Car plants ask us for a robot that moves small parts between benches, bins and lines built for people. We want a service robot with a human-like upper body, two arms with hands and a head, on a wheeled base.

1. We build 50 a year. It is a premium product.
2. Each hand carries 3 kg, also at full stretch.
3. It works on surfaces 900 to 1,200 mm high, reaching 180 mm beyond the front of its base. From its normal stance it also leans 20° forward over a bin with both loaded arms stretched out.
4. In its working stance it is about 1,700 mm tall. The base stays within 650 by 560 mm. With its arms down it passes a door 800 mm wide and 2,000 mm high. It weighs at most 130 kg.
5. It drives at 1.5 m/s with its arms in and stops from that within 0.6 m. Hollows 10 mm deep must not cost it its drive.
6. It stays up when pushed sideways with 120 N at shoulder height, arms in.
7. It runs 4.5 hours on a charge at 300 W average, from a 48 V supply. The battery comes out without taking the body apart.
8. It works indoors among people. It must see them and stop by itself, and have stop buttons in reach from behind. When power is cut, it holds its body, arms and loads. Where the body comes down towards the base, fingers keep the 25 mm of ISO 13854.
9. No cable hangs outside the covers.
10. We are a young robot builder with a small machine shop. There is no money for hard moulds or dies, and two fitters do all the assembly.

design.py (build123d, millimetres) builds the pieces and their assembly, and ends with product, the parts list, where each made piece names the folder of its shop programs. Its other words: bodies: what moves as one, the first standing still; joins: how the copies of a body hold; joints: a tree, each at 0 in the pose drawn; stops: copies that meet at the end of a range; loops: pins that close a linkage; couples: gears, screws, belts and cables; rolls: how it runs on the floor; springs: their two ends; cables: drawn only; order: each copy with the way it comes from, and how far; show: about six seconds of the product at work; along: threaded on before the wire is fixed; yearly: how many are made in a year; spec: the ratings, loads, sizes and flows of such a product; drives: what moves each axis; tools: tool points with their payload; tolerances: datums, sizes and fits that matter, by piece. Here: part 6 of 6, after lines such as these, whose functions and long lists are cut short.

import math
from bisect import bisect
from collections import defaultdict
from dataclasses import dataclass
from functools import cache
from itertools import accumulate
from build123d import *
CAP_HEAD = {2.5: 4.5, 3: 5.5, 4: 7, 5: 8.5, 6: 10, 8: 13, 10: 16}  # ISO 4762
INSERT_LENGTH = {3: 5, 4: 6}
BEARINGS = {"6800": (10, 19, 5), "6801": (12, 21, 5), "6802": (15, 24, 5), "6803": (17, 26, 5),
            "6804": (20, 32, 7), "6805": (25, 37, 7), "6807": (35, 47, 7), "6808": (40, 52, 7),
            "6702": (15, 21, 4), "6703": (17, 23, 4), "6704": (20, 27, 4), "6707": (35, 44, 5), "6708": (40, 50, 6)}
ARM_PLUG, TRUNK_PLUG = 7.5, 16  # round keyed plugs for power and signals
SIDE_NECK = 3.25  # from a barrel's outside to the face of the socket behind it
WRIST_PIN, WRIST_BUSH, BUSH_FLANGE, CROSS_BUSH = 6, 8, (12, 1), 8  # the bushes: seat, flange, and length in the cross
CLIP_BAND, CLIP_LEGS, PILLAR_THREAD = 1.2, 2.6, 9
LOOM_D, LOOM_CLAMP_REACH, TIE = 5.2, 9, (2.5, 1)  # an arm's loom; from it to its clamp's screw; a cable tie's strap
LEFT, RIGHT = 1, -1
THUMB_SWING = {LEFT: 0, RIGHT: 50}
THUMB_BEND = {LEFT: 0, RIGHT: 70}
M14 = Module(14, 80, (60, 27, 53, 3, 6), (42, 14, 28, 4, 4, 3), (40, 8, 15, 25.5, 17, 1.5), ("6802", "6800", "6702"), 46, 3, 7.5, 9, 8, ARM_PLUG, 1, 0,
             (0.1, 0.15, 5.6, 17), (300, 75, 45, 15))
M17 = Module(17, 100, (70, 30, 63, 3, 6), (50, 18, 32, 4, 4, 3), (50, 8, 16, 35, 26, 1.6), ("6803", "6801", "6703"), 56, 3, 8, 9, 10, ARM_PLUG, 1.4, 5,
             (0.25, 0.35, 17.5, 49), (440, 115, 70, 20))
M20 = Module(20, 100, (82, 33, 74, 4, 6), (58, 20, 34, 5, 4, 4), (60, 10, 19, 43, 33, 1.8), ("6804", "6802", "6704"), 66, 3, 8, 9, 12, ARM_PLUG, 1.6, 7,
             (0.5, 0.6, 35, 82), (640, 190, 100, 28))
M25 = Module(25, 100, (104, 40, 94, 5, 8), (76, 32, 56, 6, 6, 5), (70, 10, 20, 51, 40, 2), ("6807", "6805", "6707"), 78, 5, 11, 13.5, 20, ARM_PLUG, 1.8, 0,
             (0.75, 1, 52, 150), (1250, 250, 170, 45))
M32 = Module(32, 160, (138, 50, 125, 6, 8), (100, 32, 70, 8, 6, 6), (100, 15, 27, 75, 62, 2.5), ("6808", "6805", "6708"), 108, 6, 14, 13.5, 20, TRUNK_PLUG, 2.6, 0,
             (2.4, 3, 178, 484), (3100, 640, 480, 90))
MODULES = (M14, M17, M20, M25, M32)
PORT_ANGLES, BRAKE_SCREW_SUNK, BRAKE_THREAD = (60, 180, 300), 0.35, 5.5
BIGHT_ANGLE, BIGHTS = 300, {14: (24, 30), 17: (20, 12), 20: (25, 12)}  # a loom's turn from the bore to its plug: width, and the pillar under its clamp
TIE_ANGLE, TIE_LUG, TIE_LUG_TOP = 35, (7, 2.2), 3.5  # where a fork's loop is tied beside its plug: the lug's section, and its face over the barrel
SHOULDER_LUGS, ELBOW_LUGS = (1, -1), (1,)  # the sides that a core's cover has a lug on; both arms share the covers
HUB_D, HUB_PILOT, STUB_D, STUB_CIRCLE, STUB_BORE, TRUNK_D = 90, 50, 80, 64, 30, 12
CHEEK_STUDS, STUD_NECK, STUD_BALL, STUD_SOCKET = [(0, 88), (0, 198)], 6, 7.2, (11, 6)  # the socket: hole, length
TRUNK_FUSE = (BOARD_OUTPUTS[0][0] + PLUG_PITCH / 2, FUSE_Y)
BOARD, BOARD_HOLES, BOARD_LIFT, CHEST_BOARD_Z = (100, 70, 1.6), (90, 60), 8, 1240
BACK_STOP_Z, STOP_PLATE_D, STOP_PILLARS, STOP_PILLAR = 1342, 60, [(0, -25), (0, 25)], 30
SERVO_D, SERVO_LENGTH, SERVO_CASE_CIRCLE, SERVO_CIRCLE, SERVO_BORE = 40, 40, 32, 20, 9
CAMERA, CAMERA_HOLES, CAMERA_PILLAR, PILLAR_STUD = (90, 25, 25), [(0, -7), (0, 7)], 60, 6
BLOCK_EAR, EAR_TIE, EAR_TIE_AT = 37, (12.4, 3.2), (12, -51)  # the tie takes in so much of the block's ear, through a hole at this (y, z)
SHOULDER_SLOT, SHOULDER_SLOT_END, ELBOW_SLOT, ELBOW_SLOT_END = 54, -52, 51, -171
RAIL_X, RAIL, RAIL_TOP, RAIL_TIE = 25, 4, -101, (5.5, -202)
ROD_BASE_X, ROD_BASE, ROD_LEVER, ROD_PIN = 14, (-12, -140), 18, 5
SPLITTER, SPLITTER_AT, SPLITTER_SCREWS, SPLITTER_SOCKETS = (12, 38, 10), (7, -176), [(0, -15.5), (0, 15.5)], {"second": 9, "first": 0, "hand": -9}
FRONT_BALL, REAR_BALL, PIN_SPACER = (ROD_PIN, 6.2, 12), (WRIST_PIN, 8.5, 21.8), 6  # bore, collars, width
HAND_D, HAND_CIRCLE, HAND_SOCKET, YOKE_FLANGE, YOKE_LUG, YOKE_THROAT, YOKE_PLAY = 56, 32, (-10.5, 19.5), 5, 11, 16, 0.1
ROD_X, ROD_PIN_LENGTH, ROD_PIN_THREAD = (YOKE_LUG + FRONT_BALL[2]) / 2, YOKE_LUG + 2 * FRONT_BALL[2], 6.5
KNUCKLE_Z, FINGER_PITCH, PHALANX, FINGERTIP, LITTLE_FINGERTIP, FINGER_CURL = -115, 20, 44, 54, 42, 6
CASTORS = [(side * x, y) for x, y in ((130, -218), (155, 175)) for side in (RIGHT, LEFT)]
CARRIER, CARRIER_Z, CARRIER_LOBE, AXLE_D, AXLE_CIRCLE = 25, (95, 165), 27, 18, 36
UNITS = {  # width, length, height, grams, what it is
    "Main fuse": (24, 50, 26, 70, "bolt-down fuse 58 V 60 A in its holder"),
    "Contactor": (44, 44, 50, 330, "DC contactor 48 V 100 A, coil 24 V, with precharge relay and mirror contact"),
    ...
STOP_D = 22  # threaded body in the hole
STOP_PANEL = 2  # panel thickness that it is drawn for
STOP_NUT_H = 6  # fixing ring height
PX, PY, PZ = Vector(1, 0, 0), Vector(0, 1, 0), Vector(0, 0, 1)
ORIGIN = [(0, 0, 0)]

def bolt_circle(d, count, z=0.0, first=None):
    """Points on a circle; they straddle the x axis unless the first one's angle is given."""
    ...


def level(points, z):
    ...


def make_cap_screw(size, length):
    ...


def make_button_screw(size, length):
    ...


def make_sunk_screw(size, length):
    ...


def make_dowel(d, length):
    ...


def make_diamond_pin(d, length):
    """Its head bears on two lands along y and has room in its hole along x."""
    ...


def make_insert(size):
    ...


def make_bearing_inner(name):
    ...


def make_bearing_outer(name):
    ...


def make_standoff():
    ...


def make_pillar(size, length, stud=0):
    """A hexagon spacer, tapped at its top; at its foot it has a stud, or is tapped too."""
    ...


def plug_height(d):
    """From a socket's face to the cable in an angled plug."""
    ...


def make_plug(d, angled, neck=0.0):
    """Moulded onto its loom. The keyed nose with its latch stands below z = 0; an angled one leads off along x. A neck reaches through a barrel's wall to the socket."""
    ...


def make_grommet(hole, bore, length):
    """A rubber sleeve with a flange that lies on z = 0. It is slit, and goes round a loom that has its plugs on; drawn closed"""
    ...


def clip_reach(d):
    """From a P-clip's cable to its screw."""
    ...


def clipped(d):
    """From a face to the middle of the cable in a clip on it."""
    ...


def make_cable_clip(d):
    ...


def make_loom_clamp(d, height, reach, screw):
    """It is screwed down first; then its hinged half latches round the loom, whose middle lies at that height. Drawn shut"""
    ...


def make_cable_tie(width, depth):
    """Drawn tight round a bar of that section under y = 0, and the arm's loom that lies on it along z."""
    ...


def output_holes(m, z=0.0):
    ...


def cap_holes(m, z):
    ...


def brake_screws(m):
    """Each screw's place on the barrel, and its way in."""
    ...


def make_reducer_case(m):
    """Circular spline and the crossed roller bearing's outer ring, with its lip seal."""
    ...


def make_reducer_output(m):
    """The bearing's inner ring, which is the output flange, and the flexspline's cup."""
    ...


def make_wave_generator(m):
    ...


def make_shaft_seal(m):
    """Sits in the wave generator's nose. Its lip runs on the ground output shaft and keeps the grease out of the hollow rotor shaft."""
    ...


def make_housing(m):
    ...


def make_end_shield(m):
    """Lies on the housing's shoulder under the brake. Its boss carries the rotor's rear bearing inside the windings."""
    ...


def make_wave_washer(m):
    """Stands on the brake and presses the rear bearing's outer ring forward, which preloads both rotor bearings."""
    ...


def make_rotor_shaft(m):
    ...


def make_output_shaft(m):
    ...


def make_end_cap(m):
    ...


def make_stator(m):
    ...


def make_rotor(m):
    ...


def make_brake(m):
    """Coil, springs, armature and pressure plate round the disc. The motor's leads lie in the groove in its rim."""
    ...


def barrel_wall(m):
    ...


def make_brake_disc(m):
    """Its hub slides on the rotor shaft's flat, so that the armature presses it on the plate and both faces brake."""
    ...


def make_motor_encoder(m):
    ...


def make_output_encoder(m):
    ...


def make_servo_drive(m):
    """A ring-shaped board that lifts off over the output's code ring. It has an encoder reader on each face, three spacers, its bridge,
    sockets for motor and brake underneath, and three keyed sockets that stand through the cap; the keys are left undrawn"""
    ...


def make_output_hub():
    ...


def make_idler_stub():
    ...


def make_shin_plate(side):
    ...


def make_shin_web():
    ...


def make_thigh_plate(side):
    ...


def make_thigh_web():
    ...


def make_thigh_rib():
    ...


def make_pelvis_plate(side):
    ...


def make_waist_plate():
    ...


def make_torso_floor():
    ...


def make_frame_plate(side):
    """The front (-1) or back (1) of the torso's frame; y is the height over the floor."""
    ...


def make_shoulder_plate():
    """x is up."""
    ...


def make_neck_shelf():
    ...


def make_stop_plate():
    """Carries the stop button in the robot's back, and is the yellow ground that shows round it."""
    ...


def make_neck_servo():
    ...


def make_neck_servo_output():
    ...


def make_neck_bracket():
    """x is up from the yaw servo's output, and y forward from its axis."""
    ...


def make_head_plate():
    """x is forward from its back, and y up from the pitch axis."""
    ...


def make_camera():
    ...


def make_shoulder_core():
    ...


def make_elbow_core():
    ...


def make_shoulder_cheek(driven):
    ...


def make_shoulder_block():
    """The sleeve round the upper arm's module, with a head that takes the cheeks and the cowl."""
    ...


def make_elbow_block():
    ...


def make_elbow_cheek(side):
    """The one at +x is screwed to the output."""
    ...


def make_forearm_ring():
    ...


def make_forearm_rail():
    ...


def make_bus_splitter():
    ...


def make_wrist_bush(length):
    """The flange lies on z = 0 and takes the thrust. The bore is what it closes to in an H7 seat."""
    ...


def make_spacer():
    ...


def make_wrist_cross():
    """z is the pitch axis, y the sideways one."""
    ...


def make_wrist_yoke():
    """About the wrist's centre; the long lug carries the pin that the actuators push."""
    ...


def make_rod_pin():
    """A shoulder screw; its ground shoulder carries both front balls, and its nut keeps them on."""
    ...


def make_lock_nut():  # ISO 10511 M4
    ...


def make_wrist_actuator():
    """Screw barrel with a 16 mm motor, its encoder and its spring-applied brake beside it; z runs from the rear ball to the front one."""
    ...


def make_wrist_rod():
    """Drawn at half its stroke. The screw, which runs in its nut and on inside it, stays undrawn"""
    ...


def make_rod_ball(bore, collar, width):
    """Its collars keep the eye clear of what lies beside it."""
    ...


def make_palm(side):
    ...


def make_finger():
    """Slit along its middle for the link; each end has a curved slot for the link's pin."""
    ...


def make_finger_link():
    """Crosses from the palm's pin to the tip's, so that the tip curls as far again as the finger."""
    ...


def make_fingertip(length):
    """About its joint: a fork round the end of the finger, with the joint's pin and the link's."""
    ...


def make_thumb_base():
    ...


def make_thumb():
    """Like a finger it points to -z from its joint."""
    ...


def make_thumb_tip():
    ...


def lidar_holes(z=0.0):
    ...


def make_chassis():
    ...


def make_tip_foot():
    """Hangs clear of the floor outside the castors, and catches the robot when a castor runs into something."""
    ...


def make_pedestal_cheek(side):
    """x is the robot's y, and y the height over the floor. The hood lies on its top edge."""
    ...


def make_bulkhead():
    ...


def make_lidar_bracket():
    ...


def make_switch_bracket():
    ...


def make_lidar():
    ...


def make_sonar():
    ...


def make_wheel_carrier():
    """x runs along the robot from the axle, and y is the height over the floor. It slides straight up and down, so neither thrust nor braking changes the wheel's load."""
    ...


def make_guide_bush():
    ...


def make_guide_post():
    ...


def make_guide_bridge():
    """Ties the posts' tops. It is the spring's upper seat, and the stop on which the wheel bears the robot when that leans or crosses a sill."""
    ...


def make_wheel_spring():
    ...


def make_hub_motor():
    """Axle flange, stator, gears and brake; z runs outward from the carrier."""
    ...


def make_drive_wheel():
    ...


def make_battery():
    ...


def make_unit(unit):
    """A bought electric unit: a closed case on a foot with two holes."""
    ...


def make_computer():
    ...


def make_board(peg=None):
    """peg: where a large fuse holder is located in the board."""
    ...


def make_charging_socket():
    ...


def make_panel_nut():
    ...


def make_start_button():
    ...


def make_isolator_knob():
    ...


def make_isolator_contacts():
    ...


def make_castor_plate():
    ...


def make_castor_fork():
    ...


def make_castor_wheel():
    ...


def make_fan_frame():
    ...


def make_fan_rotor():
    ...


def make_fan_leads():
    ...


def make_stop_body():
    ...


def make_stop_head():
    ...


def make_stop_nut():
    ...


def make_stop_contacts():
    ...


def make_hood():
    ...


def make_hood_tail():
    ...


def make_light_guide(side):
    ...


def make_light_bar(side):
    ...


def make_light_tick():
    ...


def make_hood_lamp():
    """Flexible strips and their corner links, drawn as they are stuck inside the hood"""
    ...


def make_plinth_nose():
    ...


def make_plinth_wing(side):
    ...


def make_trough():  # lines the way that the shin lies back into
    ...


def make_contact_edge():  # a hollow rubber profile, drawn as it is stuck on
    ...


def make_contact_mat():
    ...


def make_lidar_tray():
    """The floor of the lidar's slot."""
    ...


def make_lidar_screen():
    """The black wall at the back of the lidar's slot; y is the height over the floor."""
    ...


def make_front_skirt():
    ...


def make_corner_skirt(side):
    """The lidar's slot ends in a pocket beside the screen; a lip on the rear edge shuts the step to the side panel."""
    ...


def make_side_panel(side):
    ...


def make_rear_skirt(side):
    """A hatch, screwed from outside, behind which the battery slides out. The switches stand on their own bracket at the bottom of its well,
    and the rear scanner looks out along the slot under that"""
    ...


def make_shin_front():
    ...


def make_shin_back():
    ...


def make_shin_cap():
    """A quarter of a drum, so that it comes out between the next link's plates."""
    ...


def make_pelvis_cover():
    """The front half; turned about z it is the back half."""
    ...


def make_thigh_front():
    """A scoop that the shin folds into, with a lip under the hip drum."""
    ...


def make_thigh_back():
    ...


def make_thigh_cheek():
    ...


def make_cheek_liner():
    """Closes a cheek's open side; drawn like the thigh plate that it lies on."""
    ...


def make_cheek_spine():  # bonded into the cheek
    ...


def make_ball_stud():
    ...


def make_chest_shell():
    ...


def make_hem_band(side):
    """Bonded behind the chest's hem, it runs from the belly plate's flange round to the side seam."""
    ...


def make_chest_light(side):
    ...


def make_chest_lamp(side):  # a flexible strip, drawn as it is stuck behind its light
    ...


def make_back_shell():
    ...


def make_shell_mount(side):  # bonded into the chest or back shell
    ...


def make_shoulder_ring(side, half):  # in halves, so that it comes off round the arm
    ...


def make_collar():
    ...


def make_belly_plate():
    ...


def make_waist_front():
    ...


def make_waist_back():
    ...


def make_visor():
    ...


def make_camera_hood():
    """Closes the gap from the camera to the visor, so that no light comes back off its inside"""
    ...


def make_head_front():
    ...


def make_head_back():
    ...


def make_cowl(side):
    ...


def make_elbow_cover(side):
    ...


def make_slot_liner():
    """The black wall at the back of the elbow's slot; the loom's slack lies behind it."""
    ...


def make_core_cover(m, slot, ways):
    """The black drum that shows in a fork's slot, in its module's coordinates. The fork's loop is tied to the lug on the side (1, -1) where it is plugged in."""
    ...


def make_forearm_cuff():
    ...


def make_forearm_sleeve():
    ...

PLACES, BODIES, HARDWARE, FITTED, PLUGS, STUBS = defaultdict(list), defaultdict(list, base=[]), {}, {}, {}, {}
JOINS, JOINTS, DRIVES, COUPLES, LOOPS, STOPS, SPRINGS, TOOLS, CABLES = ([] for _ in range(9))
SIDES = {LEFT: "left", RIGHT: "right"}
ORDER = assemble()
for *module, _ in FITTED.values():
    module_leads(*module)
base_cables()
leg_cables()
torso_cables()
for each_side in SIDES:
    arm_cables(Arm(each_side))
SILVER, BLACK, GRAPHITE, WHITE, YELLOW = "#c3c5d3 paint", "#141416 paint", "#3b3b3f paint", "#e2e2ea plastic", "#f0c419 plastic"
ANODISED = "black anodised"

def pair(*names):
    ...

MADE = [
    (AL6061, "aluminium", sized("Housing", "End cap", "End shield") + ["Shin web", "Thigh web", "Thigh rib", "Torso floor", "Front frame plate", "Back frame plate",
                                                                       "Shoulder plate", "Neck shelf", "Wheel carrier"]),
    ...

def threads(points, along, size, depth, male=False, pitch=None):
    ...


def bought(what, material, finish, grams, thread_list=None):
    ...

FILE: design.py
def pillar(size, length, stud, finish):
    foot = threads(ORIGIN, -PZ, size, stud, True) if stud else threads(ORIGIN, PZ, size, PILLAR_THREAD)
    return bought(f"hexagon standoff M{size} x {length}, {'male and female' if stud else 'female'}", "steel", finish, 0.0062 * CAP_HEAD[size] ** 2 * length,
                  foot + threads([(0, 0, length)], -PZ, size, PILLAR_THREAD))


def module_units(m):
    reducer = f"strain wave reducer unit {m.size}, {m.ratio} to 1, hollow, with crossed roller bearing and lip seals on output and bore"
    motor = f"frameless torque motor {m.motor[0]} x {m.motor[1]}, bore {m.motor[4]}, {m.torques[0]} N m, 48 V"
    brake = f"spring-applied hollow brake {m.torques[1]} N m, 24 V, {m.bay} x {m.brake_length}, with a groove for leads"
    gear_g, motor_g, brake_g, drive_g = m.grams
    radial = [thread for at, way in brake_screws(m) for thread in threads([Vector(at) + way * barrel_wall(m)], way, 3, BRAKE_THREAD)]
    tail = BEARINGS[m.bearings[2]][1]
    units = {
        "Reducer case": bought(reducer, "steel", "blackened steel", 0.55 * gear_g),
        "Reducer output": bought(reducer, "steel", "blackened steel", 0.35 * gear_g, threads(output_holes(m), PZ, m.output[3], 2 * m.output[3])),
        "Wave generator": bought(reducer, "steel", "steel", 0.1 * gear_g),
        "Shaft seal": bought(reducer, "rubber", "black rubber", 0.05 * m.shaft_d),
        "Stator": bought(motor, "steel", "copper", 0.72 * motor_g),
        "Rotor": bought(motor, "steel", "nickel", 0.28 * motor_g),
        "Wave washer": {**bought(f"bearing preload wave washer for a {tail} mm seat, three waves", "spring steel", "steel", tail**2 / 3200), "flexible": True},
        "Brake": bought(brake, "steel", "steel", 0.85 * brake_g, threads(cap_holes(m, m.drive_z), -PZ, 3, 7) + radial),
        "Brake disc": bought(brake, "steel", "steel", 0.15 * brake_g),
        "Motor encoder ring": bought(f"magnetic code ring, 19 bit absolute, bore {m.journal}", "steel", "blackened steel", 0.3 * m.journal),
        "Output encoder ring": bought(f"magnetic code ring, 19 bit absolute, bore {m.shaft_d}, with hub", "steel", "blackened steel", 0.3 * m.shaft_d),
        "Servo drive": bought(f"ring servo drive {m.motor[0] - 1} mm, 48 V {40 if m == M32 else 15} A, with two encoder readers, brake output, safe torque off, "
                              "safe stop 1 and 2 over the bus, and three sockets", "FR4", "green plastic", drive_g),
    }
    return {f"{name} {m.size}": unit for name, unit in units.items()}


HAND = "five-finger linkage hand with six self-locking screw actuators, 48 V, CAN"
HUB_SERVO = "hub servo motor 170 x 50, 48 V 200 W, planetary 10 to 1, with encoder and parking brake"
CASTOR = "swivel castor, top plate 60 x 60, 50 x 20 nylon, 50 kg"
FAN = "axial fan 60 x 60 x 15, 12 V, 28 m3/h"
STOP = "emergency stop button 22 mm, 40 mm head, twist release, 2 NC"
ISOLATOR = "rotary switch-disconnector 63 A, 60 V DC, for a 22 mm hole, lockable"
NECK_SERVO = "hollow servo actuator 40 mm, 50 to 1, 24 V, 1.8 N m"
ROD_SERVO = "linear servo actuator 48 V 40 W, roller screw 4 x 1, 540 N, 810 N peak, 57 mm/s, stroke 33, 82 closed, with spring-applied brake and rod ends"
PIECES = {
    **{name: {"folder": name.lower().replace(" ", "_"), "material": material, "finish": finish, **({"inside": "black plastic"} if finish == SILVER else {})}
       for material, finish, names in MADE for name in names},
    **{name: unit for m in MODULES for name, unit in module_units(m).items()},
    **{f"Bearing {name} {ring} ring": {"bought": "thin section ball bearing {}-2RS, {} x {} x {}, sealed".format(name, *size), "material": "steel", "finish": "steel"}
       for name, size in BEARINGS.items() for ring in ("inner", "outer")},
    **HARDWARE,
    **{name: bought(HAND, "aluminium", WHITE, 440, threads(bolt_circle(HAND_CIRCLE, 4), -PZ, 3, 8)) for name in pair("palm")},
    **{name: bought(HAND, "aluminium", WHITE, grams) for name, grams in
       (("Finger", 15), ("Finger link", 1), ("Fingertip", 11), ("Little fingertip", 9), ("Thumb base", 16), ("Thumb", 28), ("Thumb tip", 12))},
    **{name: bought(what, "aluminium", "dark grey plastic", grams) for name, (*_, grams, what) in UNITS.items()},
    "Wrist actuator": bought(ROD_SERVO, "aluminium", ANODISED, 170),
    "Wrist rod": bought(ROD_SERVO, "steel", "blackened steel", 16),
    "Rod end ball": bought(ROD_SERVO, "steel", "chrome", 4),
    "Anchor ball": bought(ROD_SERVO, "steel", "chrome", 6),
    "Rod pin": bought(f"shoulder screw {ROD_PIN} x {ROD_PIN_LENGTH}, M4, 12.9", "steel", "ground steel", 7.8, threads([(0, 0, -ROD_PIN_LENGTH)], -PZ, 4, ROD_PIN_THREAD, True)),
    "Lock nut": {"bought": "ISO10511 M4", "finish": "zinc steel"},
    "Pin spacer": bought(f"round spacer M6 x {PIN_SPACER}, bore 6.3, outside 10, nylon", "PA6", "black plastic", 0.3),
    "Neck servo": bought(NECK_SERVO, "aluminium", ANODISED, 150, threads(bolt_circle(SERVO_CASE_CIRCLE, 4), PZ, 3, 7)),
    "Neck servo output": bought(NECK_SERVO, "steel", "steel", 45, threads(bolt_circle(SERVO_CIRCLE, 4, SERVO_LENGTH), -PZ, 3, 7)),
    "Hub motor": bought(HUB_SERVO, "steel", "steel", 2300, threads(bolt_circle(AXLE_CIRCLE, 4), PZ, 6, 12)),
    "Drive wheel": bought(HUB_SERVO, "aluminium", "black rubber", 1400),
    "Castor plate": bought(CASTOR, "steel", "zinc steel", 86),
    "Castor fork": bought(CASTOR, "steel", "zinc steel", 93),
    "Castor wheel": bought(CASTOR, "PA6", "black plastic", 26),
    "Guide bush": bought("sintered bronze bush 16 x 20 x 20", "sintered bronze", "bronze", 16),
    "Battery": bought("lithium iron phosphate battery 48 V 30 Ah with protection board, thermistor, fused charging port and CAN", "steel", "black paint", 14500),
    "Computer": bought("embedded computer 24 V 40 W with inertial sensor, real-time bus master, 12 V fan output and a 48 V to 24 V servo port", "aluminium", ANODISED, 750),
    "Fan frame": bought(FAN, "pbt, glass-filled", "black plastic", 24.4),
    "Fan rotor": bought(FAN, "pbt, glass-filled, on a steel ring magnet", "dark grey plastic", 16.8),
    "Fan leads": bought(FAN, "copper wire in pvc", "red and black plastic", 0.2),
    "Lidar": bought("safety laser scanner 24 V 3 W, with switched warning and protective fields", "aluminium", "dark grey plastic", 190, threads(lidar_holes(), PZ, 4, 8)),
    "Contact edge": bought("self-adhesive miniature safety edge 8 x 12, 290 long, four-wire, ISO 13856-2", "rubber", "black rubber", 20),
    "Contact mat": bought("self-adhesive pressure-sensitive safety pad 180 x 200 x 4, four-wire, ISO 13856-3", "rubber", "black rubber", 130),
    "Ultrasonic sensor": bought("ultrasonic range sensor 24 V, RS-485", "ABS", "black plastic", 10),
    "Camera": bought("stereo depth camera 90 x 25 x 25, USB", "aluminium", "dark grey plastic", 75, threads([(0, -7, 0), (0, 7, 0)], PZ, 3, 7)),
    "Stop body": bought(STOP, "PA6", "black plastic", 14, threads([(0, 0, -0.5)], -PZ, STOP_D, 12.5, True, 1.5)),
    "Stop head": bought(STOP, "PA6", "red plastic", 14),
    "Stop nut": bought(STOP, "PA6", "grey plastic", 4, threads([(0, 0, -STOP_PANEL)], -PZ, STOP_D, STOP_NUT_H, pitch=1.5)),
    "Stop contacts": bought(STOP, "PA6", "grey plastic", 28),
    "Charging socket": bought("keyed charging socket 22 mm, 60 V 15 A", "PA6", "black plastic", 25, threads(ORIGIN, -PZ, 22, 25, True, 1.5)),
    "Panel nut": bought("fixing ring M22 x 1.5", "PA6", "black plastic", 2, threads(ORIGIN, -PZ, 22, 6, pitch=1.5)),
    "Start button": bought("lit push button 22 mm, 24 V, 1 NO", "PA6", "green plastic", 20, threads(ORIGIN, -PZ, 22, 25, True, 1.5)),
    "Isolator knob": bought(ISOLATOR, "PA6", "black plastic", 25, threads(ORIGIN, -PZ, 22, 13, True, 1.5)),
    "Isolator contacts": bought(ISOLATOR, "PA6", "grey plastic", 170),
    "Hood lamp": bought("self-adhesive LED strip 24 V 8 W, 10 wide, uncoated, with corner links", "polyimide", "white plastic", 24),
    **{name: bought("self-adhesive LED strip 24 V 0.6 W, 10 wide, uncoated", "polyimide", "white plastic", 1.7) for name in pair("chest lamp")},
    "Trunk plug": bought("angled keyed hybrid plug 16 mm with push-pull latch, 2 x 40 A and 10 signals, moulded on its loom", "PA6", "black plastic", 12),
    "Arm plug": bought("keyed hybrid plug 7.5 mm with push-pull latch, 2 x 10 A and 4 signals, moulded on its loom", "PA6", "black plastic", 0.8),
    "Angled arm plug": bought("angled keyed hybrid plug 7.5 mm with long neck and push-pull latch, 2 x 10 A and 4 signals, moulded on its loom", "PA6", "black plastic", 1.2),
    "Trunk clamp": bought("hinged nylon cable clamp 12 mm, M4", "PA6", "black plastic", 1.2),
    "Loom clamp": bought("hinged nylon cable clamp 5 mm, M3", "PA6", "black plastic", 0.4),
    **{f"Clamp pillar {length} long": pillar(3, length, PILLAR_STUD, "zinc steel") for _, length in BIGHTS.values()},
    **{name: {**bought("cable tie 2.5 x 100, nylon, 80 N", "PA6", "black plastic", 0.15), "flexible": True} for name in ("Lug tie", "Ear tie")},
    "Bus splitter": bought("moulded three-way splitter, 48 V 10 A and 4 signals, latching sockets, with its lead", "PA6", "black plastic", 8,
                           threads(level(SPLITTER_SCREWS, 0), PZ, 3, 7)),
    "Ball stud": bought(f"ball stud M4, ball {STUD_BALL}, for a rubber grommet", "steel", "zinc steel", 3.2, threads(ORIGIN, -PZ, 4, INSERT_LENGTH[4], True)),
    "Rail tie": pillar(4, 2 * RAIL_X, 0, "blackened steel"),
    "Stop pillar": pillar(4, STOP_PILLAR, PILLAR_STUD, "zinc steel"),
    "Camera pillar": pillar(3, CAMERA_PILLAR, PILLAR_STUD, "zinc steel"),
    "Standoff": bought("hexagon standoff M3 x 8, male and female", "brass", "brass", 1.6,
                       threads(ORIGIN, -PZ, 3, 5, True) + threads([(0, 0, BOARD_LIFT)], -PZ, 3, 6)),
}


# Each fork is screwed up round a gauge that lines up its eyes, and its dowel holes are reamed through both pieces.
# The blind seats are then eased, and the fork stays a marked set.
FORKS = {"Waist plate": pair("pelvis plate"), **{f"{name} block": [f"{name} output cheek", f"{name} idler cheek"] for name in ("Shoulder", "Elbow")}}


def both(**moves):
    return {f"{name} {joint.replace('_', ' ')}": value for name in SIDES.values() for joint, value in moves.items()}


def held(steps):
    rest = {joint: 0 for step in steps for joint in step["move"]}
    _, *poses = accumulate((step["move"] for step in steps), lambda pose, move: pose | move, initial=rest)
    return [step | {"move": pose} for step, pose in zip(steps, poses)]


SHOW = [
    {"move": {"roll": 300, "neck yaw": 25, **both(shoulder_roll=25, elbow=35)}, "seconds": 1.2},
    {"move": {"ankle": 22, "knee": 50, "hip": -12, "neck yaw": 0, "neck pitch": 30,
              **both(shoulder_pitch=45, shoulder_roll=8, elbow=-5, wrist_pitch=20), "right thumb": -THUMB_BEND[RIGHT], "right thumb base": -THUMB_SWING[RIGHT]}, "seconds": 1.5},
    {"move": {**both(shoulder_roll=0, wrist_side=12, index_finger=45, middle_finger=45, ring_finger=45, little_finger=45),
              "left arm turn": -15, "right arm turn": 15, "left thumb": 25, "right thumb": 25 - THUMB_BEND[RIGHT]}, "seconds": 0.7},
    {"move": {"ankle": -8, "knee": -14, "hip": 6, "waist": 50, "neck pitch": 5, **both(shoulder_pitch=35, elbow=15, wrist_pitch=-10)}, "seconds": 1.6},
    {"move": {"left forearm roll": 60, "right forearm roll": -60, "neck yaw": -25, **both(shoulder_pitch=65, elbow=-20, wrist_side=0)}, "seconds": 1},
]


def copies(name, piece):
    return [place * piece for place in PLACES[name]]


if __name__ == "__main__":
    assembly = Compound(children=[
        *copies("Housing 14", make_housing(M14)),  # Housing 14
        *copies("Housing 17", make_housing(M17)),  # Housing 17
        *copies("Housing 20", make_housing(M20)),  # Housing 20
        *copies("Housing 25", make_housing(M25)),  # Housing 25
        *copies("Housing 32", make_housing(M32)),  # Housing 32
        *copies("End cap 14", make_end_cap(M14)),  # End cap 14
        *copies("End cap 17", make_end_cap(M17)),  # End cap 17
        *copies("End cap 20", make_end_cap(M20)),  # End cap 20
        *copies("End cap 25", make_end_cap(M25)),  # End cap 25
        *copies("End cap 32", make_end_cap(M32)),  # End cap 32
        *copies("End shield 14", make_end_shield(M14)),  # End shield 14
        *copies("End shield 17", make_end_shield(M17)),  # End shield 17
        *copies("End shield 20", make_end_shield(M20)),  # End shield 20
        *copies("End shield 25", make_end_shield(M25)),  # End shield 25
        *copies("End shield 32", make_end_shield(M32)),  # End shield 32
        *copies("Shin web", make_shin_web()),  # Shin web
        *copies("Thigh web", make_thigh_web()),  # Thigh web
        *copies("Thigh rib", make_thigh_rib()),  # Thigh rib
        *copies("Torso floor", make_torso_floor()),  # Torso floor
        *copies("Front frame plate", make_frame_plate(-1)),  # Front frame plate
        *copies("Back frame plate", make_frame_plate(1)),  # Back frame plate
        *copies("Shoulder plate", make_shoulder_plate()),  # Shoulder plate
        *copies("Neck shelf", make_neck_shelf()),  # Neck shelf
        *copies("Wheel carrier", make_wheel_carrier()),  # Wheel carrier
        *copies("Rotor shaft 14", make_rotor_shaft(M14)),  # Rotor shaft 14
        *copies("Rotor shaft 17", make_rotor_shaft(M17)),  # Rotor shaft 17
        *copies("Rotor shaft 20", make_rotor_shaft(M20)),  # Rotor shaft 20
        *copies("Rotor shaft 25", make_rotor_shaft(M25)),  # Rotor shaft 25
        *copies("Rotor shaft 32", make_rotor_shaft(M32)),  # Rotor shaft 32
        *copies("Left shin plate", make_shin_plate(LEFT)),  # Left shin plate
        *copies("Right shin plate", make_shin_plate(RIGHT)),  # Right shin plate
        *copies("Left thigh plate", make_thigh_plate(LEFT)),  # Left thigh plate
        *copies("Right thigh plate", make_thigh_plate(RIGHT)),  # Right thigh plate

        *copies("Left pelvis plate", make_pelvis_plate(LEFT)),  # Left pelvis plate
        *copies("Right pelvis plate", make_pelvis_plate(RIGHT)),  # Right pelvis plate
        *copies("Waist plate", make_waist_plate()),  # Waist plate
        *copies("Shoulder output cheek", make_shoulder_cheek(driven=True)),  # Shoulder output cheek
        *copies("Shoulder idler cheek", make_shoulder_cheek(driven=False)),  # Shoulder idler cheek
        *copies("Wrist cross", make_wrist_cross()),  # Wrist cross
        *copies("Neck bracket", make_neck_bracket()),  # Neck bracket
        *copies("Head plate", make_head_plate()),  # Head plate
        *copies("Output hub", make_output_hub()),  # Output hub
        *copies("Shoulder core", make_shoulder_core()),  # Shoulder core
        *copies("Elbow core", make_elbow_core()),  # Elbow core
        *copies("Shoulder block", make_shoulder_block()),  # Shoulder block
        *copies("Elbow block", make_elbow_block()),  # Elbow block
        *copies("Forearm ring", make_forearm_ring()),  # Forearm ring
        *copies("Forearm rail", make_forearm_rail()),  # Forearm rail
        *copies("Wrist yoke", make_wrist_yoke()),  # Wrist yoke
        *copies("Lidar bracket", make_lidar_bracket()),  # Lidar bracket
        *copies("Chassis", make_chassis()),  # Chassis
        *copies("Bulkhead", make_bulkhead()),  # Bulkhead
        *copies("Switch bracket", make_switch_bracket()),  # Switch bracket
        *copies("Left pedestal cheek", make_pedestal_cheek(LEFT)),  # Left pedestal cheek
        *copies("Right pedestal cheek", make_pedestal_cheek(RIGHT)),  # Right pedestal cheek
        *copies("Stop plate", make_stop_plate()),  # Stop plate
        *copies("Elbow output cheek", make_elbow_cheek(LEFT)),  # Elbow output cheek
        *copies("Elbow idler cheek", make_elbow_cheek(RIGHT)),  # Elbow idler cheek
        *copies("Output shaft 14", make_output_shaft(M14)),  # Output shaft 14
        *copies("Output shaft 17", make_output_shaft(M17)),  # Output shaft 17
        *copies("Output shaft 20", make_output_shaft(M20)),  # Output shaft 20
        *copies("Output shaft 25", make_output_shaft(M25)),  # Output shaft 25
        *copies("Output shaft 32", make_output_shaft(M32)),  # Output shaft 32
        *copies("Idler stub", make_idler_stub()),  # Idler stub
        *copies("Guide post", make_guide_post()),  # Guide post
        *copies("Guide bridge", make_guide_bridge()),  # Guide bridge
        *copies("Safety foot", make_tip_foot()),  # Safety foot
        *copies("Wheel spring", make_wheel_spring()),  # Wheel spring
        *copies("Base board", make_board(TRUNK_FUSE)),  # Base board
        *copies("Chest board", make_board()),  # Chest board
        *copies("Hood", make_hood()),  # Hood
        *copies("Hood tail", make_hood_tail()),  # Hood tail
        *copies("Thigh cheek", make_thigh_cheek()),  # Thigh cheek
        *copies("Chest shell", make_chest_shell()),  # Chest shell
        *copies("Back shell", make_back_shell()),  # Back shell
        *copies("Plinth nose", make_plinth_nose()),  # Plinth nose
        *copies("Cheek liner", make_cheek_liner()),  # Cheek liner
        *copies("Lidar tray", make_lidar_tray()),  # Lidar tray
        *copies("Lidar screen", make_lidar_screen()),  # Lidar screen
        *copies("Left side panel", make_side_panel(LEFT)),  # Left side panel
        *copies("Right side panel", make_side_panel(RIGHT)),  # Right side panel
        *copies("Shin front cover", make_shin_front()),  # Shin front cover
        *copies("Shin back cover", make_shin_back()),  # Shin back cover
        *copies("Front skirt", make_front_skirt()),  # Front skirt
        *copies("Trough", make_trough()),  # Trough
        *copies("Left hem band", make_hem_band(LEFT)),  # Left hem band
        *copies("Right hem band", make_hem_band(RIGHT)),  # Right hem band
        *copies("Belly plate", make_belly_plate()),  # Belly plate
        *copies("Cowl front", make_cowl(-1)),  # Cowl front
        *copies("Cowl back", make_cowl(1)),  # Cowl back
        *copies("Elbow cover front", make_elbow_cover(-1)),  # Elbow cover front
        *copies("Elbow cover back", make_elbow_cover(1)),  # Elbow cover back
        *copies("Forearm cuff", make_forearm_cuff()),  # Forearm cuff
        *copies("Forearm sleeve", make_forearm_sleeve()),  # Forearm sleeve
        *copies("Shin cap", make_shin_cap()),  # Shin cap
        *copies("Left corner skirt", make_corner_skirt(LEFT)),  # Left corner skirt
        *copies("Right corner skirt", make_corner_skirt(RIGHT)),  # Right corner skirt
        *copies("Left rear skirt", make_rear_skirt(LEFT)),  # Left rear skirt
        *copies("Right rear skirt", make_rear_skirt(RIGHT)),  # Right rear skirt
        *copies("Left plinth wing", make_plinth_wing(LEFT)),  # Left plinth wing
        *copies("Right plinth wing", make_plinth_wing(RIGHT)),  # Right plinth wing
        *copies("Left front shoulder ring", make_shoulder_ring(LEFT, -1)),  # Left front shoulder ring
        *copies("Right front shoulder ring", make_shoulder_ring(RIGHT, -1)),  # Right front shoulder ring
        *copies("Left back shoulder ring", make_shoulder_ring(LEFT, 1)),  # Left back shoulder ring
        *copies("Right back shoulder ring", make_shoulder_ring(RIGHT, 1)),  # Right back shoulder ring
        *copies("Pelvis cover", make_pelvis_cover()),  # Pelvis cover
        *copies("Thigh front cover", make_thigh_front()),  # Thigh front cover
        *copies("Thigh back cover", make_thigh_back()),  # Thigh back cover
        *copies("Waist front shell", make_waist_front()),  # Waist front shell
        *copies("Waist back shell", make_waist_back()),  # Waist back shell
        *copies("Collar", make_collar()),  # Collar
        *copies("Head front shell", make_head_front()),  # Head front shell
        *copies("Head back shell", make_head_back()),  # Head back shell
        *copies("Shoulder core cover", make_core_cover(M20, SHOULDER_SLOT, SHOULDER_LUGS)),  # Shoulder core cover
        *copies("Elbow core cover", make_core_cover(M17, ELBOW_SLOT, ELBOW_LUGS)),  # Elbow core cover
        *copies("Elbow slot liner", make_slot_liner()),  # Elbow slot liner
        *copies("Camera hood", make_camera_hood()),  # Camera hood
        *copies("Cheek spine", make_cheek_spine()),  # Cheek spine
        *copies("Chest mount", make_shell_mount(-1)),  # Chest mount
        *copies("Back mount", make_shell_mount(1)),  # Back mount
        *copies("Visor", make_visor()),  # Visor
        *copies("Left light guide", make_light_guide(LEFT)),  # Left light guide
        *copies("Right light guide", make_light_guide(RIGHT)),  # Right light guide
        *copies("Left light bar", make_light_bar(LEFT)),  # Left light bar
        *copies("Right light bar", make_light_bar(RIGHT)),  # Right light bar
        *copies("Light tick", make_light_tick()),  # Light tick
        *copies("Left chest light", make_chest_light(LEFT)),  # Left chest light
        *copies("Right chest light", make_chest_light(RIGHT)),  # Right chest light
        *copies("Reducer case 14", make_reducer_case(M14)),  # Reducer case 14
        *copies("Reducer output 14", make_reducer_output(M14)),  # Reducer output 14
        *copies("Wave generator 14", make_wave_generator(M14)),  # Wave generator 14
        *copies("Shaft seal 14", make_shaft_seal(M14)),  # Shaft seal 14
        *copies("Stator 14", make_stator(M14)),  # Stator 14
        *copies("Rotor 14", make_rotor(M14)),  # Rotor 14
        *copies("Wave washer 14", make_wave_washer(M14)),  # Wave washer 14
        *copies("Brake 14", make_brake(M14)),  # Brake 14
        *copies("Brake disc 14", make_brake_disc(M14)),  # Brake disc 14
        *copies("Motor encoder ring 14", make_motor_encoder(M14)),  # Motor encoder ring 14
        *copies("Output encoder ring 14", make_output_encoder(M14)),  # Output encoder ring 14
        *copies("Servo drive 14", make_servo_drive(M14)),  # Servo drive 14
        *copies("Reducer case 17", make_reducer_case(M17)),  # Reducer case 17
        *copies("Reducer output 17", make_reducer_output(M17)),  # Reducer output 17
        *copies("Wave generator 17", make_wave_generator(M17)),  # Wave generator 17
        *copies("Shaft seal 17", make_shaft_seal(M17)),  # Shaft seal 17
        *copies("Stator 17", make_stator(M17)),  # Stator 17
        *copies("Rotor 17", make_rotor(M17)),  # Rotor 17
        *copies("Wave washer 17", make_wave_washer(M17)),  # Wave washer 17
        *copies("Brake 17", make_brake(M17)),  # Brake 17
        *copies("Brake disc 17", make_brake_disc(M17)),  # Brake disc 17
        *copies("Motor encoder ring 17", make_motor_encoder(M17)),  # Motor encoder ring 17
        *copies("Output encoder ring 17", make_output_encoder(M17)),  # Output encoder ring 17
        *copies("Servo drive 17", make_servo_drive(M17)),  # Servo drive 17
        *copies("Reducer case 20", make_reducer_case(M20)),  # Reducer case 20
        *copies("Reducer output 20", make_reducer_output(M20)),  # Reducer output 20
        *copies("Wave generator 20", make_wave_generator(M20)),  # Wave generator 20
        *copies("Shaft seal 20", make_shaft_seal(M20)),  # Shaft seal 20
        *copies("Stator 20", make_stator(M20)),  # Stator 20
        *copies("Rotor 20", make_rotor(M20)),  # Rotor 20
        *copies("Wave washer 20", make_wave_washer(M20)),  # Wave washer 20
        *copies("Brake 20", make_brake(M20)),  # Brake 20
        *copies("Brake disc 20", make_brake_disc(M20)),  # Brake disc 20
        *copies("Motor encoder ring 20", make_motor_encoder(M20)),  # Motor encoder ring 20
        *copies("Output encoder ring 20", make_output_encoder(M20)),  # Output encoder ring 20
        *copies("Servo drive 20", make_servo_drive(M20)),  # Servo drive 20
        *copies("Reducer case 25", make_reducer_case(M25)),  # Reducer case 25
        *copies("Reducer output 25", make_reducer_output(M25)),  # Reducer output 25
        *copies("Wave generator 25", make_wave_generator(M25)),  # Wave generator 25
        *copies("Shaft seal 25", make_shaft_seal(M25)),  # Shaft seal 25
        *copies("Stator 25", make_stator(M25)),  # Stator 25
        *copies("Rotor 25", make_rotor(M25)),  # Rotor 25
        *copies("Wave washer 25", make_wave_washer(M25)),  # Wave washer 25
        *copies("Brake 25", make_brake(M25)),  # Brake 25
        *copies("Brake disc 25", make_brake_disc(M25)),  # Brake disc 25
        *copies("Motor encoder ring 25", make_motor_encoder(M25)),  # Motor encoder ring 25
        *copies("Output encoder ring 25", make_output_encoder(M25)),  # Output encoder ring 25
        *copies("Servo drive 25", make_servo_drive(M25)),  # Servo drive 25
        *copies("Reducer case 32", make_reducer_case(M32)),  # Reducer case 32
        *copies("Reducer output 32", make_reducer_output(M32)),  # Reducer output 32
        *copies("Wave generator 32", make_wave_generator(M32)),  # Wave generator 32
        *copies("Shaft seal 32", make_shaft_seal(M32)),  # Shaft seal 32
        *copies("Stator 32", make_stator(M32)),  # Stator 32
        *copies("Rotor 32", make_rotor(M32)),  # Rotor 32
        *copies("Wave washer 32", make_wave_washer(M32)),  # Wave washer 32
        *copies("Brake 32", make_brake(M32)),  # Brake 32
        *copies("Brake disc 32", make_brake_disc(M32)),  # Brake disc 32
        *copies("Motor encoder ring 32", make_motor_encoder(M32)),  # Motor encoder ring 32
        *copies("Output encoder ring 32", make_output_encoder(M32)),  # Output encoder ring 32
        *copies("Servo drive 32", make_servo_drive(M32)),  # Servo drive 32
        *copies("Bearing 6800 inner ring", make_bearing_inner("6800")),  # Bearing 6800 inner ring
        *copies("Bearing 6800 outer ring", make_bearing_outer("6800")),  # Bearing 6800 outer ring
        *copies("Bearing 6801 inner ring", make_bearing_inner("6801")),  # Bearing 6801 inner ring
        *copies("Bearing 6801 outer ring", make_bearing_outer("6801")),  # Bearing 6801 outer ring
        *copies("Bearing 6802 inner ring", make_bearing_inner("6802")),  # Bearing 6802 inner ring
        *copies("Bearing 6802 outer ring", make_bearing_outer("6802")),  # Bearing 6802 outer ring
        *copies("Bearing 6803 inner ring", make_bearing_inner("6803")),  # Bearing 6803 inner ring
        *copies("Bearing 6803 outer ring", make_bearing_outer("6803")),  # Bearing 6803 outer ring
        *copies("Bearing 6804 inner ring", make_bearing_inner("6804")),  # Bearing 6804 inner ring
        *copies("Bearing 6804 outer ring", make_bearing_outer("6804")),  # Bearing 6804 outer ring
        *copies("Bearing 6805 inner ring", make_bearing_inner("6805")),  # Bearing 6805 inner ring
        *copies("Bearing 6805 outer ring", make_bearing_outer("6805")),  # Bearing 6805 outer ring
        *copies("Bearing 6807 inner ring", make_bearing_inner("6807")),  # Bearing 6807 inner ring
        *copies("Bearing 6807 outer ring", make_bearing_outer("6807")),  # Bearing 6807 outer ring
        *copies("Bearing 6808 inner ring", make_bearing_inner("6808")),  # Bearing 6808 inner ring
        *copies("Bearing 6808 outer ring", make_bearing_outer("6808")),  # Bearing 6808 outer ring
        *copies("Bearing 6702 inner ring", make_bearing_inner("6702")),  # Bearing 6702 inner ring
        *copies("Bearing 6702 outer ring", make_bearing_outer("6702")),  # Bearing 6702 outer ring
        *copies("Bearing 6703 inner ring", make_bearing_inner("6703")),  # Bearing 6703 inner ring
        *copies("Bearing 6703 outer ring", make_bearing_outer("6703")),  # Bearing 6703 outer ring
        *copies("Bearing 6704 inner ring", make_bearing_inner("6704")),  # Bearing 6704 inner ring
        *copies("Bearing 6704 outer ring", make_bearing_outer("6704")),  # Bearing 6704 outer ring
        *copies("Bearing 6707 inner ring", make_bearing_inner("6707")),  # Bearing 6707 inner ring
        *copies("Bearing 6707 outer ring", make_bearing_outer("6707")),  # Bearing 6707 outer ring
        *copies("Bearing 6708 inner ring", make_bearing_inner("6708")),  # Bearing 6708 inner ring
        *copies("Bearing 6708 outer ring", make_bearing_outer("6708")),  # Bearing 6708 outer ring
        *copies("Left palm", make_palm(LEFT)),  # Left palm
        *copies("Right palm", make_palm(RIGHT)),  # Right palm
        *copies("Finger", make_finger()),  # Finger
        *copies("Finger link", make_finger_link()),  # Finger link
        *copies("Fingertip", make_fingertip(FINGERTIP)),  # Fingertip
        *copies("Little fingertip", make_fingertip(LITTLE_FINGERTIP)),  # Little fingertip
        *copies("Thumb base", make_thumb_base()),  # Thumb base
        *copies("Thumb", make_thumb()),  # Thumb
        *copies("Thumb tip", make_thumb_tip()),  # Thumb tip
        *copies("Main fuse", make_unit("Main fuse")),  # Main fuse
        *copies("Contactor", make_unit("Contactor")),  # Contactor
        *copies("Safety controller", make_unit("Safety controller")),  # Safety controller
        *copies("Brake chopper", make_unit("Brake chopper")),  # Brake chopper
        *copies("Converter", make_unit("Converter")),  # Converter
        *copies("Wheel drive", make_unit("Wheel drive")),  # Wheel drive
        *copies("Wrist actuator", make_wrist_actuator()),  # Wrist actuator
        *copies("Wrist rod", make_wrist_rod()),  # Wrist rod
        *copies("Rod end ball", make_rod_ball(*FRONT_BALL)),  # Rod end ball
        *copies("Anchor ball", make_rod_ball(*REAR_BALL)),  # Anchor ball
        *copies("Rod pin", make_rod_pin()),  # Rod pin
        *copies("Lock nut", make_lock_nut()),  # Lock nut
        *copies("Pin spacer", make_spacer()),  # Pin spacer
        *copies("Neck servo", make_neck_servo()),  # Neck servo
        *copies("Neck servo output", make_neck_servo_output()),  # Neck servo output
        *copies("Hub motor", make_hub_motor()),  # Hub motor
        *copies("Drive wheel", make_drive_wheel()),  # Drive wheel
        *copies("Castor plate", make_castor_plate()),  # Castor plate
        *copies("Castor fork", make_castor_fork()),  # Castor fork
        *copies("Castor wheel", make_castor_wheel()),  # Castor wheel
        *copies("Guide bush", make_guide_bush()),  # Guide bush
        *copies("Contact edge", make_contact_edge()),  # Contact edge
        *copies("Contact mat", make_contact_mat()),  # Contact mat
        *copies("Battery", make_battery()),  # Battery
        *copies("Computer", make_computer()),  # Computer
        *copies("Fan frame", make_fan_frame()),  # Fan frame
        *copies("Fan rotor", make_fan_rotor()),  # Fan rotor
        *copies("Fan leads", make_fan_leads()),  # Fan leads
        *copies("Lidar", make_lidar()),  # Lidar
        *copies("Ultrasonic sensor", make_sonar()),  # Ultrasonic sensor
        *copies("Camera", make_camera()),  # Camera
        *copies("Stop body", make_stop_body()),  # Stop body
        *copies("Stop head", make_stop_head()),  # Stop head
        *copies("Stop nut", make_stop_nut()),  # Stop nut
        *copies("Stop contacts", make_stop_contacts()),  # Stop contacts
        *copies("Charging socket", make_charging_socket()),  # Charging socket
        *copies("Panel nut", make_panel_nut()),  # Panel nut
        *copies("Start button", make_start_button()),  # Start button
        *copies("Isolator knob", make_isolator_knob()),  # Isolator knob
        *copies("Isolator contacts", make_isolator_contacts()),  # Isolator contacts
        *copies("Hood lamp", make_hood_lamp()),  # Hood lamp
        *copies("Left chest lamp", make_chest_lamp(LEFT)),  # Left chest lamp
        *copies("Right chest lamp", make_chest_lamp(RIGHT)),  # Right chest lamp
        *copies("Trunk plug", make_plug(TRUNK_PLUG, angled=True)),  # Trunk plug
        *copies("Arm plug", make_plug(ARM_PLUG, angled=False)),  # Arm plug
        *copies("Angled arm plug", make_plug(ARM_PLUG, angled=True, neck=SIDE_NECK)),  # Angled arm plug
        *copies("Trunk clamp", make_loom_clamp(TRUNK_D, plug_height(TRUNK_PLUG), clip_reach(TRUNK_D), 4)),  # Trunk clamp
        *copies("Loom clamp", make_loom_clamp(LOOM_D, clipped(LOOM_D), LOOM_CLAMP_REACH, 3)),  # Loom clamp
        *copies("Clamp pillar 12 long", make_pillar(3, 12, PILLAR_STUD)),  # Clamp pillar 12 long
        *copies("Clamp pillar 30 long", make_pillar(3, 30, PILLAR_STUD)),  # Clamp pillar 30 long
        *copies("Lug tie", make_cable_tie(*TIE_LUG)),  # Lug tie
        *copies("Ear tie", make_cable_tie(*EAR_TIE)),  # Ear tie
        *copies("Bus splitter", make_bus_splitter()),  # Bus splitter
        *copies("Ball stud", make_ball_stud()),  # Ball stud
        *copies("Rail tie", make_pillar(4, 2 * RAIL_X)),  # Rail tie
        *copies("Stop pillar", make_pillar(4, STOP_PILLAR, PILLAR_STUD)),  # Stop pillar
        *copies("Camera pillar", make_pillar(3, CAMERA_PILLAR, PILLAR_STUD)),  # Camera pillar
        *copies("Standoff", make_standoff()),  # Standoff
        *copies("Button screw M3x6", make_button_screw(3, 6)),  # Button screw M3x6
        *copies("Button screw M3x8", make_button_screw(3, 8)),  # Button screw M3x8
        *copies("Button screw M3x10", make_button_screw(3, 10)),  # Button screw M3x10
        *copies("Button screw M3x12", make_button_screw(3, 12)),  # Button screw M3x12
        *copies("Button screw M4x8", make_button_screw(4, 8)),  # Button screw M4x8
        *copies("Button screw M4x10", make_button_screw(4, 10)),  # Button screw M4x10
        *copies("Button screw M6x10", make_button_screw(6, 10)),  # Button screw M6x10
        *copies("Button screw M6x25", make_button_screw(6, 25)),  # Button screw M6x25
        *copies("Cable clip 4", make_cable_clip(4)),  # Cable clip 4
        *copies("Cable clip 7", make_cable_clip(7)),  # Cable clip 7
        *copies("Cable clip 12", make_cable_clip(12)),  # Cable clip 12
        *copies("Cap screw M3x10", make_cap_screw(3, 10)),  # Cap screw M3x10
        *copies("Cap screw M3x12", make_cap_screw(3, 12)),  # Cap screw M3x12
        *copies("Cap screw M3x16", make_cap_screw(3, 16)),  # Cap screw M3x16
        *copies("Cap screw M3x20", make_cap_screw(3, 20)),  # Cap screw M3x20
        *copies("Cap screw M3x40", make_cap_screw(3, 40)),  # Cap screw M3x40
        *copies("Cap screw M3x45", make_cap_screw(3, 45)),  # Cap screw M3x45
        *copies("Cap screw M4x8", make_cap_screw(4, 8)),  # Cap screw M4x8
        *copies("Cap screw M4x10", make_cap_screw(4, 10)),  # Cap screw M4x10
        *copies("Cap screw M4x12", make_cap_screw(4, 12)),  # Cap screw M4x12
        *copies("Cap screw M4x16", make_cap_screw(4, 16)),  # Cap screw M4x16
        *copies("Cap screw M4x20", make_cap_screw(4, 20)),  # Cap screw M4x20
        *copies("Cap screw M4x25", make_cap_screw(4, 25)),  # Cap screw M4x25
        *copies("Cap screw M4x35", make_cap_screw(4, 35)),  # Cap screw M4x35
        *copies("Cap screw M5x12", make_cap_screw(5, 12)),  # Cap screw M5x12
        *copies("Cap screw M5x16", make_cap_screw(5, 16)),  # Cap screw M5x16
        *copies("Cap screw M5x20", make_cap_screw(5, 20)),  # Cap screw M5x20
        *copies("Cap screw M5x35", make_cap_screw(5, 35)),  # Cap screw M5x35
        *copies("Cap screw M6x12", make_cap_screw(6, 12)),  # Cap screw M6x12
        *copies("Cap screw M6x16", make_cap_screw(6, 16)),  # Cap screw M6x16
        *copies("Cap screw M6x20", make_cap_screw(6, 20)),  # Cap screw M6x20
        *copies("Cap screw M6x25", make_cap_screw(6, 25)),  # Cap screw M6x25
        *copies("Cap screw M6x35", make_cap_screw(6, 35)),  # Cap screw M6x35
        *copies("Cap screw M6x65", make_cap_screw(6, 65)),  # Cap screw M6x65
        *copies("Cap screw M8x30", make_cap_screw(8, 30)),  # Cap screw M8x30
        *copies("Cap screw M8x60", make_cap_screw(8, 60)),  # Cap screw M8x60
        *copies("Countersunk screw M3x6", make_sunk_screw(3, 6)),  # Countersunk screw M3x6
        *copies("Countersunk screw M3x8", make_sunk_screw(3, 8)),  # Countersunk screw M3x8
        *copies("Countersunk screw M3x20", make_sunk_screw(3, 20)),  # Countersunk screw M3x20
        *copies("Countersunk screw M3x28", make_sunk_screw(3, 28)),  # Countersunk screw M3x28
        *copies("Countersunk screw M4x10", make_sunk_screw(4, 10)),  # Countersunk screw M4x10
        *copies("Countersunk screw M4x12", make_sunk_screw(4, 12)),  # Countersunk screw M4x12
        *copies("Countersunk screw M4x14", make_sunk_screw(4, 14)),  # Countersunk screw M4x14
        *copies("Countersunk screw M4x16", make_sunk_screw(4, 16)),  # Countersunk screw M4x16
        *copies("Countersunk screw M5x14", make_sunk_screw(5, 14)),  # Countersunk screw M5x14
        *copies("Dowel 3x6", make_dowel(3, 6)),  # Dowel 3x6
        *copies("Dowel 4x10", make_dowel(4, 10)),  # Dowel 4x10
        *copies("Dowel 4x12", make_dowel(4, 12)),  # Dowel 4x12
        *copies("Dowel 5x14", make_dowel(5, 14)),  # Dowel 5x14
        *copies("Dowel 5x16", make_dowel(5, 16)),  # Dowel 5x16
        *copies("Dowel 5x20", make_dowel(5, 20)),  # Dowel 5x20
        *copies("Dowel 6x16", make_dowel(6, 16)),  # Dowel 6x16
        *copies("Dowel 6x40", make_dowel(6, 40)),  # Dowel 6x40
        *copies("Dowel 6x60", make_dowel(6, 60)),  # Dowel 6x60
        *copies("Diamond pin 3x6", make_diamond_pin(3, 6)),  # Diamond pin 3x6
        *copies("Diamond pin 3x12", make_diamond_pin(3, 12)),  # Diamond pin 3x12
        *copies("Diamond pin 4x10", make_diamond_pin(4, 10)),  # Diamond pin 4x10
        *copies("Diamond pin 4x14", make_diamond_pin(4, 14)),  # Diamond pin 4x14
        *copies("Diamond pin 5x16", make_diamond_pin(5, 16)),  # Diamond pin 5x16
        *copies("Diamond pin 6x16", make_diamond_pin(6, 16)),  # Diamond pin 6x16
        *copies("Grommet 4.6x3.4x2", make_grommet(4.6, 3.4, 2)),  # Grommet 4.6x3.4x2
        *copies("Grommet 5.9x4.7x1.5", make_grommet(5.9, 4.7, 1.5)),  # Grommet 5.9x4.7x1.5
        *copies("Grommet 6.6x5.4x1.5", make_grommet(6.6, 5.4, 1.5)),  # Grommet 6.6x5.4x1.5
        *copies("Grommet 7.2x6x1.5", make_grommet(7.2, 6, 1.5)),  # Grommet 7.2x6x1.5
        *copies("Grommet 8.5x5.2x12", make_grommet(8.5, LOOM_D, 12)),  # Grommet 8.5x5.2x12
        *copies("Grommet 9x7.5x6", make_grommet(9, 7.5, 6)),  # Grommet 9x7.5x6
        *copies("Grommet 9.9x8.7x1.5", make_grommet(9.9, 8.7, 1.5)),  # Grommet 9.9x8.7x1.5
        *copies("Grommet 10.5x5.2x14", make_grommet(10.5, LOOM_D, 14)),  # Grommet 10.5x5.2x14
        *copies("Grommet 11x6x6", make_grommet(11, 6, 6)),  # Grommet 11x6x6
        *copies("Grommet 20x16x3", make_grommet(20, 16, 3)),  # Grommet 20x16x3
        *copies("Grommet 20x16x6", make_grommet(20, 16, 6)),  # Grommet 20x16x6
        *copies("Grommet 30x24x6", make_grommet(30, 24, 6)),  # Grommet 30x24x6
        *copies("Insert M3", make_insert(3)),  # Insert M3
        *copies("Insert M4", make_insert(4)),  # Insert M4
        *copies("Wrist bush", make_wrist_bush(CROSS_BUSH)),  # Wrist bush
        *copies("Rail bush", make_wrist_bush(RAIL)),  # Rail bush
    ])

product = {
    "name": "Wheeled two-arm service robot",
    "yearly": 50,
    "pieces": PIECES,
    "tolerances": {"together": [[bridge, cheek] for bridge, cheeks in FORKS.items() for cheek in cheeks]},
    "bodies": dict(BODIES),
    "joins": JOINS,
    "joints": JOINTS,
    "stops": STOPS,
    "loops": LOOPS,
    "couples": COUPLES,
    "springs": SPRINGS,
    "drives": DRIVES,
    "tools": TOOLS,
    "rolls": {"along": [0, -1, 0], "wheels": [["left wheel", "Drive wheel-1"], ["right wheel", "Drive wheel-2"],
                                              *([f"castor wheel {k}", f"Castor wheel-{k}"] for k in range(1, len(CASTORS) + 1))]},
    # 48 V, 60 A: battery, isolator, main fuse, contactor, base board and back (10 mm2). The board feeds the trunk (40 A, 6 mm2), the wheel drive (20 A, 4 mm2)
    # and the braking chopper (15 A, 1.5 mm2). The charging socket goes to the battery's own fused port (1.5 mm2).
    # 24 V, 10 A: converter, fed between main fuse and contactor through its own fuse. It feeds the base computer, the safety controller and, by the trunk, the chest computer.
    # 12 V: the converter feeds the base fan, and the chest computer the chest fan.
    # The trunk is the 48 V pair and a signal cable with the 24 V pair, the bus, both torque-off lines and the back stop's four. It runs from drive to drive through
    # ankle, knee and hip to the chest board. At rated torque and full speed the leg takes 14 A and the chest 15; all at their peak take 60 A, for the second that it lasts.
    # The chest board feeds the waist drive (10 A), the chest computer's servo port (5 A) and each arm (10 A), all 1 mm2: pitch, roll, turn, elbow and forearm drives in a chain.
    # Each ring drive runs its module's motor and brake by the leads inside it and reads both code rings; the forearm's passes power and bus
    # to a splitter, which has a socket for each wrist actuator and for the hand (0.25 mm2). Every plug latches, and every moving loom is clamped or tied before its plug.
    # The wheel drive runs both hub motors with their encoders and brakes (d 7: 3 x 1.5 mm2 and signals). The base board's sockets put it, the base computer and
    # the safety controller on the trunk's bus (d 4 each); its own cable from the safety controller has its two torque-off lines and the safe stop.
    # The chest computer feeds and reads the neck servos, the camera and the chest lamps; the base computer both lidars, both ultrasonic chains and the hood's lamp, and it reads the battery.
    # Protective stop: both lidars, and the trough's contact mat and edges, go to the safety controller. A warning field slows wheels and axes to 250 mm/s. A protective field
    # or a contact calls safe stop 2 over the bus: the drives ramp down and hold under power, watched for standstill. The contactor stays in, the brakes open and the neck live,
    # and work goes on by itself 2 s after all is clear; after a contact the ankle first backs off. The fields follow the speed and the way of travel,
    # and the shin lies back only while the rear one is clear. The side ultrasonic pairs watch the flanks in a turn, and the head's depth camera the floor ahead.
    # Emergency stop: both stop buttons' two contacts, or a drive that fails to stop, call safe stop 1; after the ramp the controller drops the torque-off lines and the contactor.
    # All brakes then close, the wrists' too, and the hands keep their grip; the neck has none. Only this stop is latched, and the start button resets it.
    # A loom forks into power and signal plugs at a board; the forks, and the plugs of boards and bought units, are left undrawn
    "cables": CABLES,
    "order": ORDER,
    "show": held(SHOW),
    "spec": {"size": [None, None, 1700], "grams": 115000, "volts": 48, "watts": 300, "run_hours": 4.5},
}
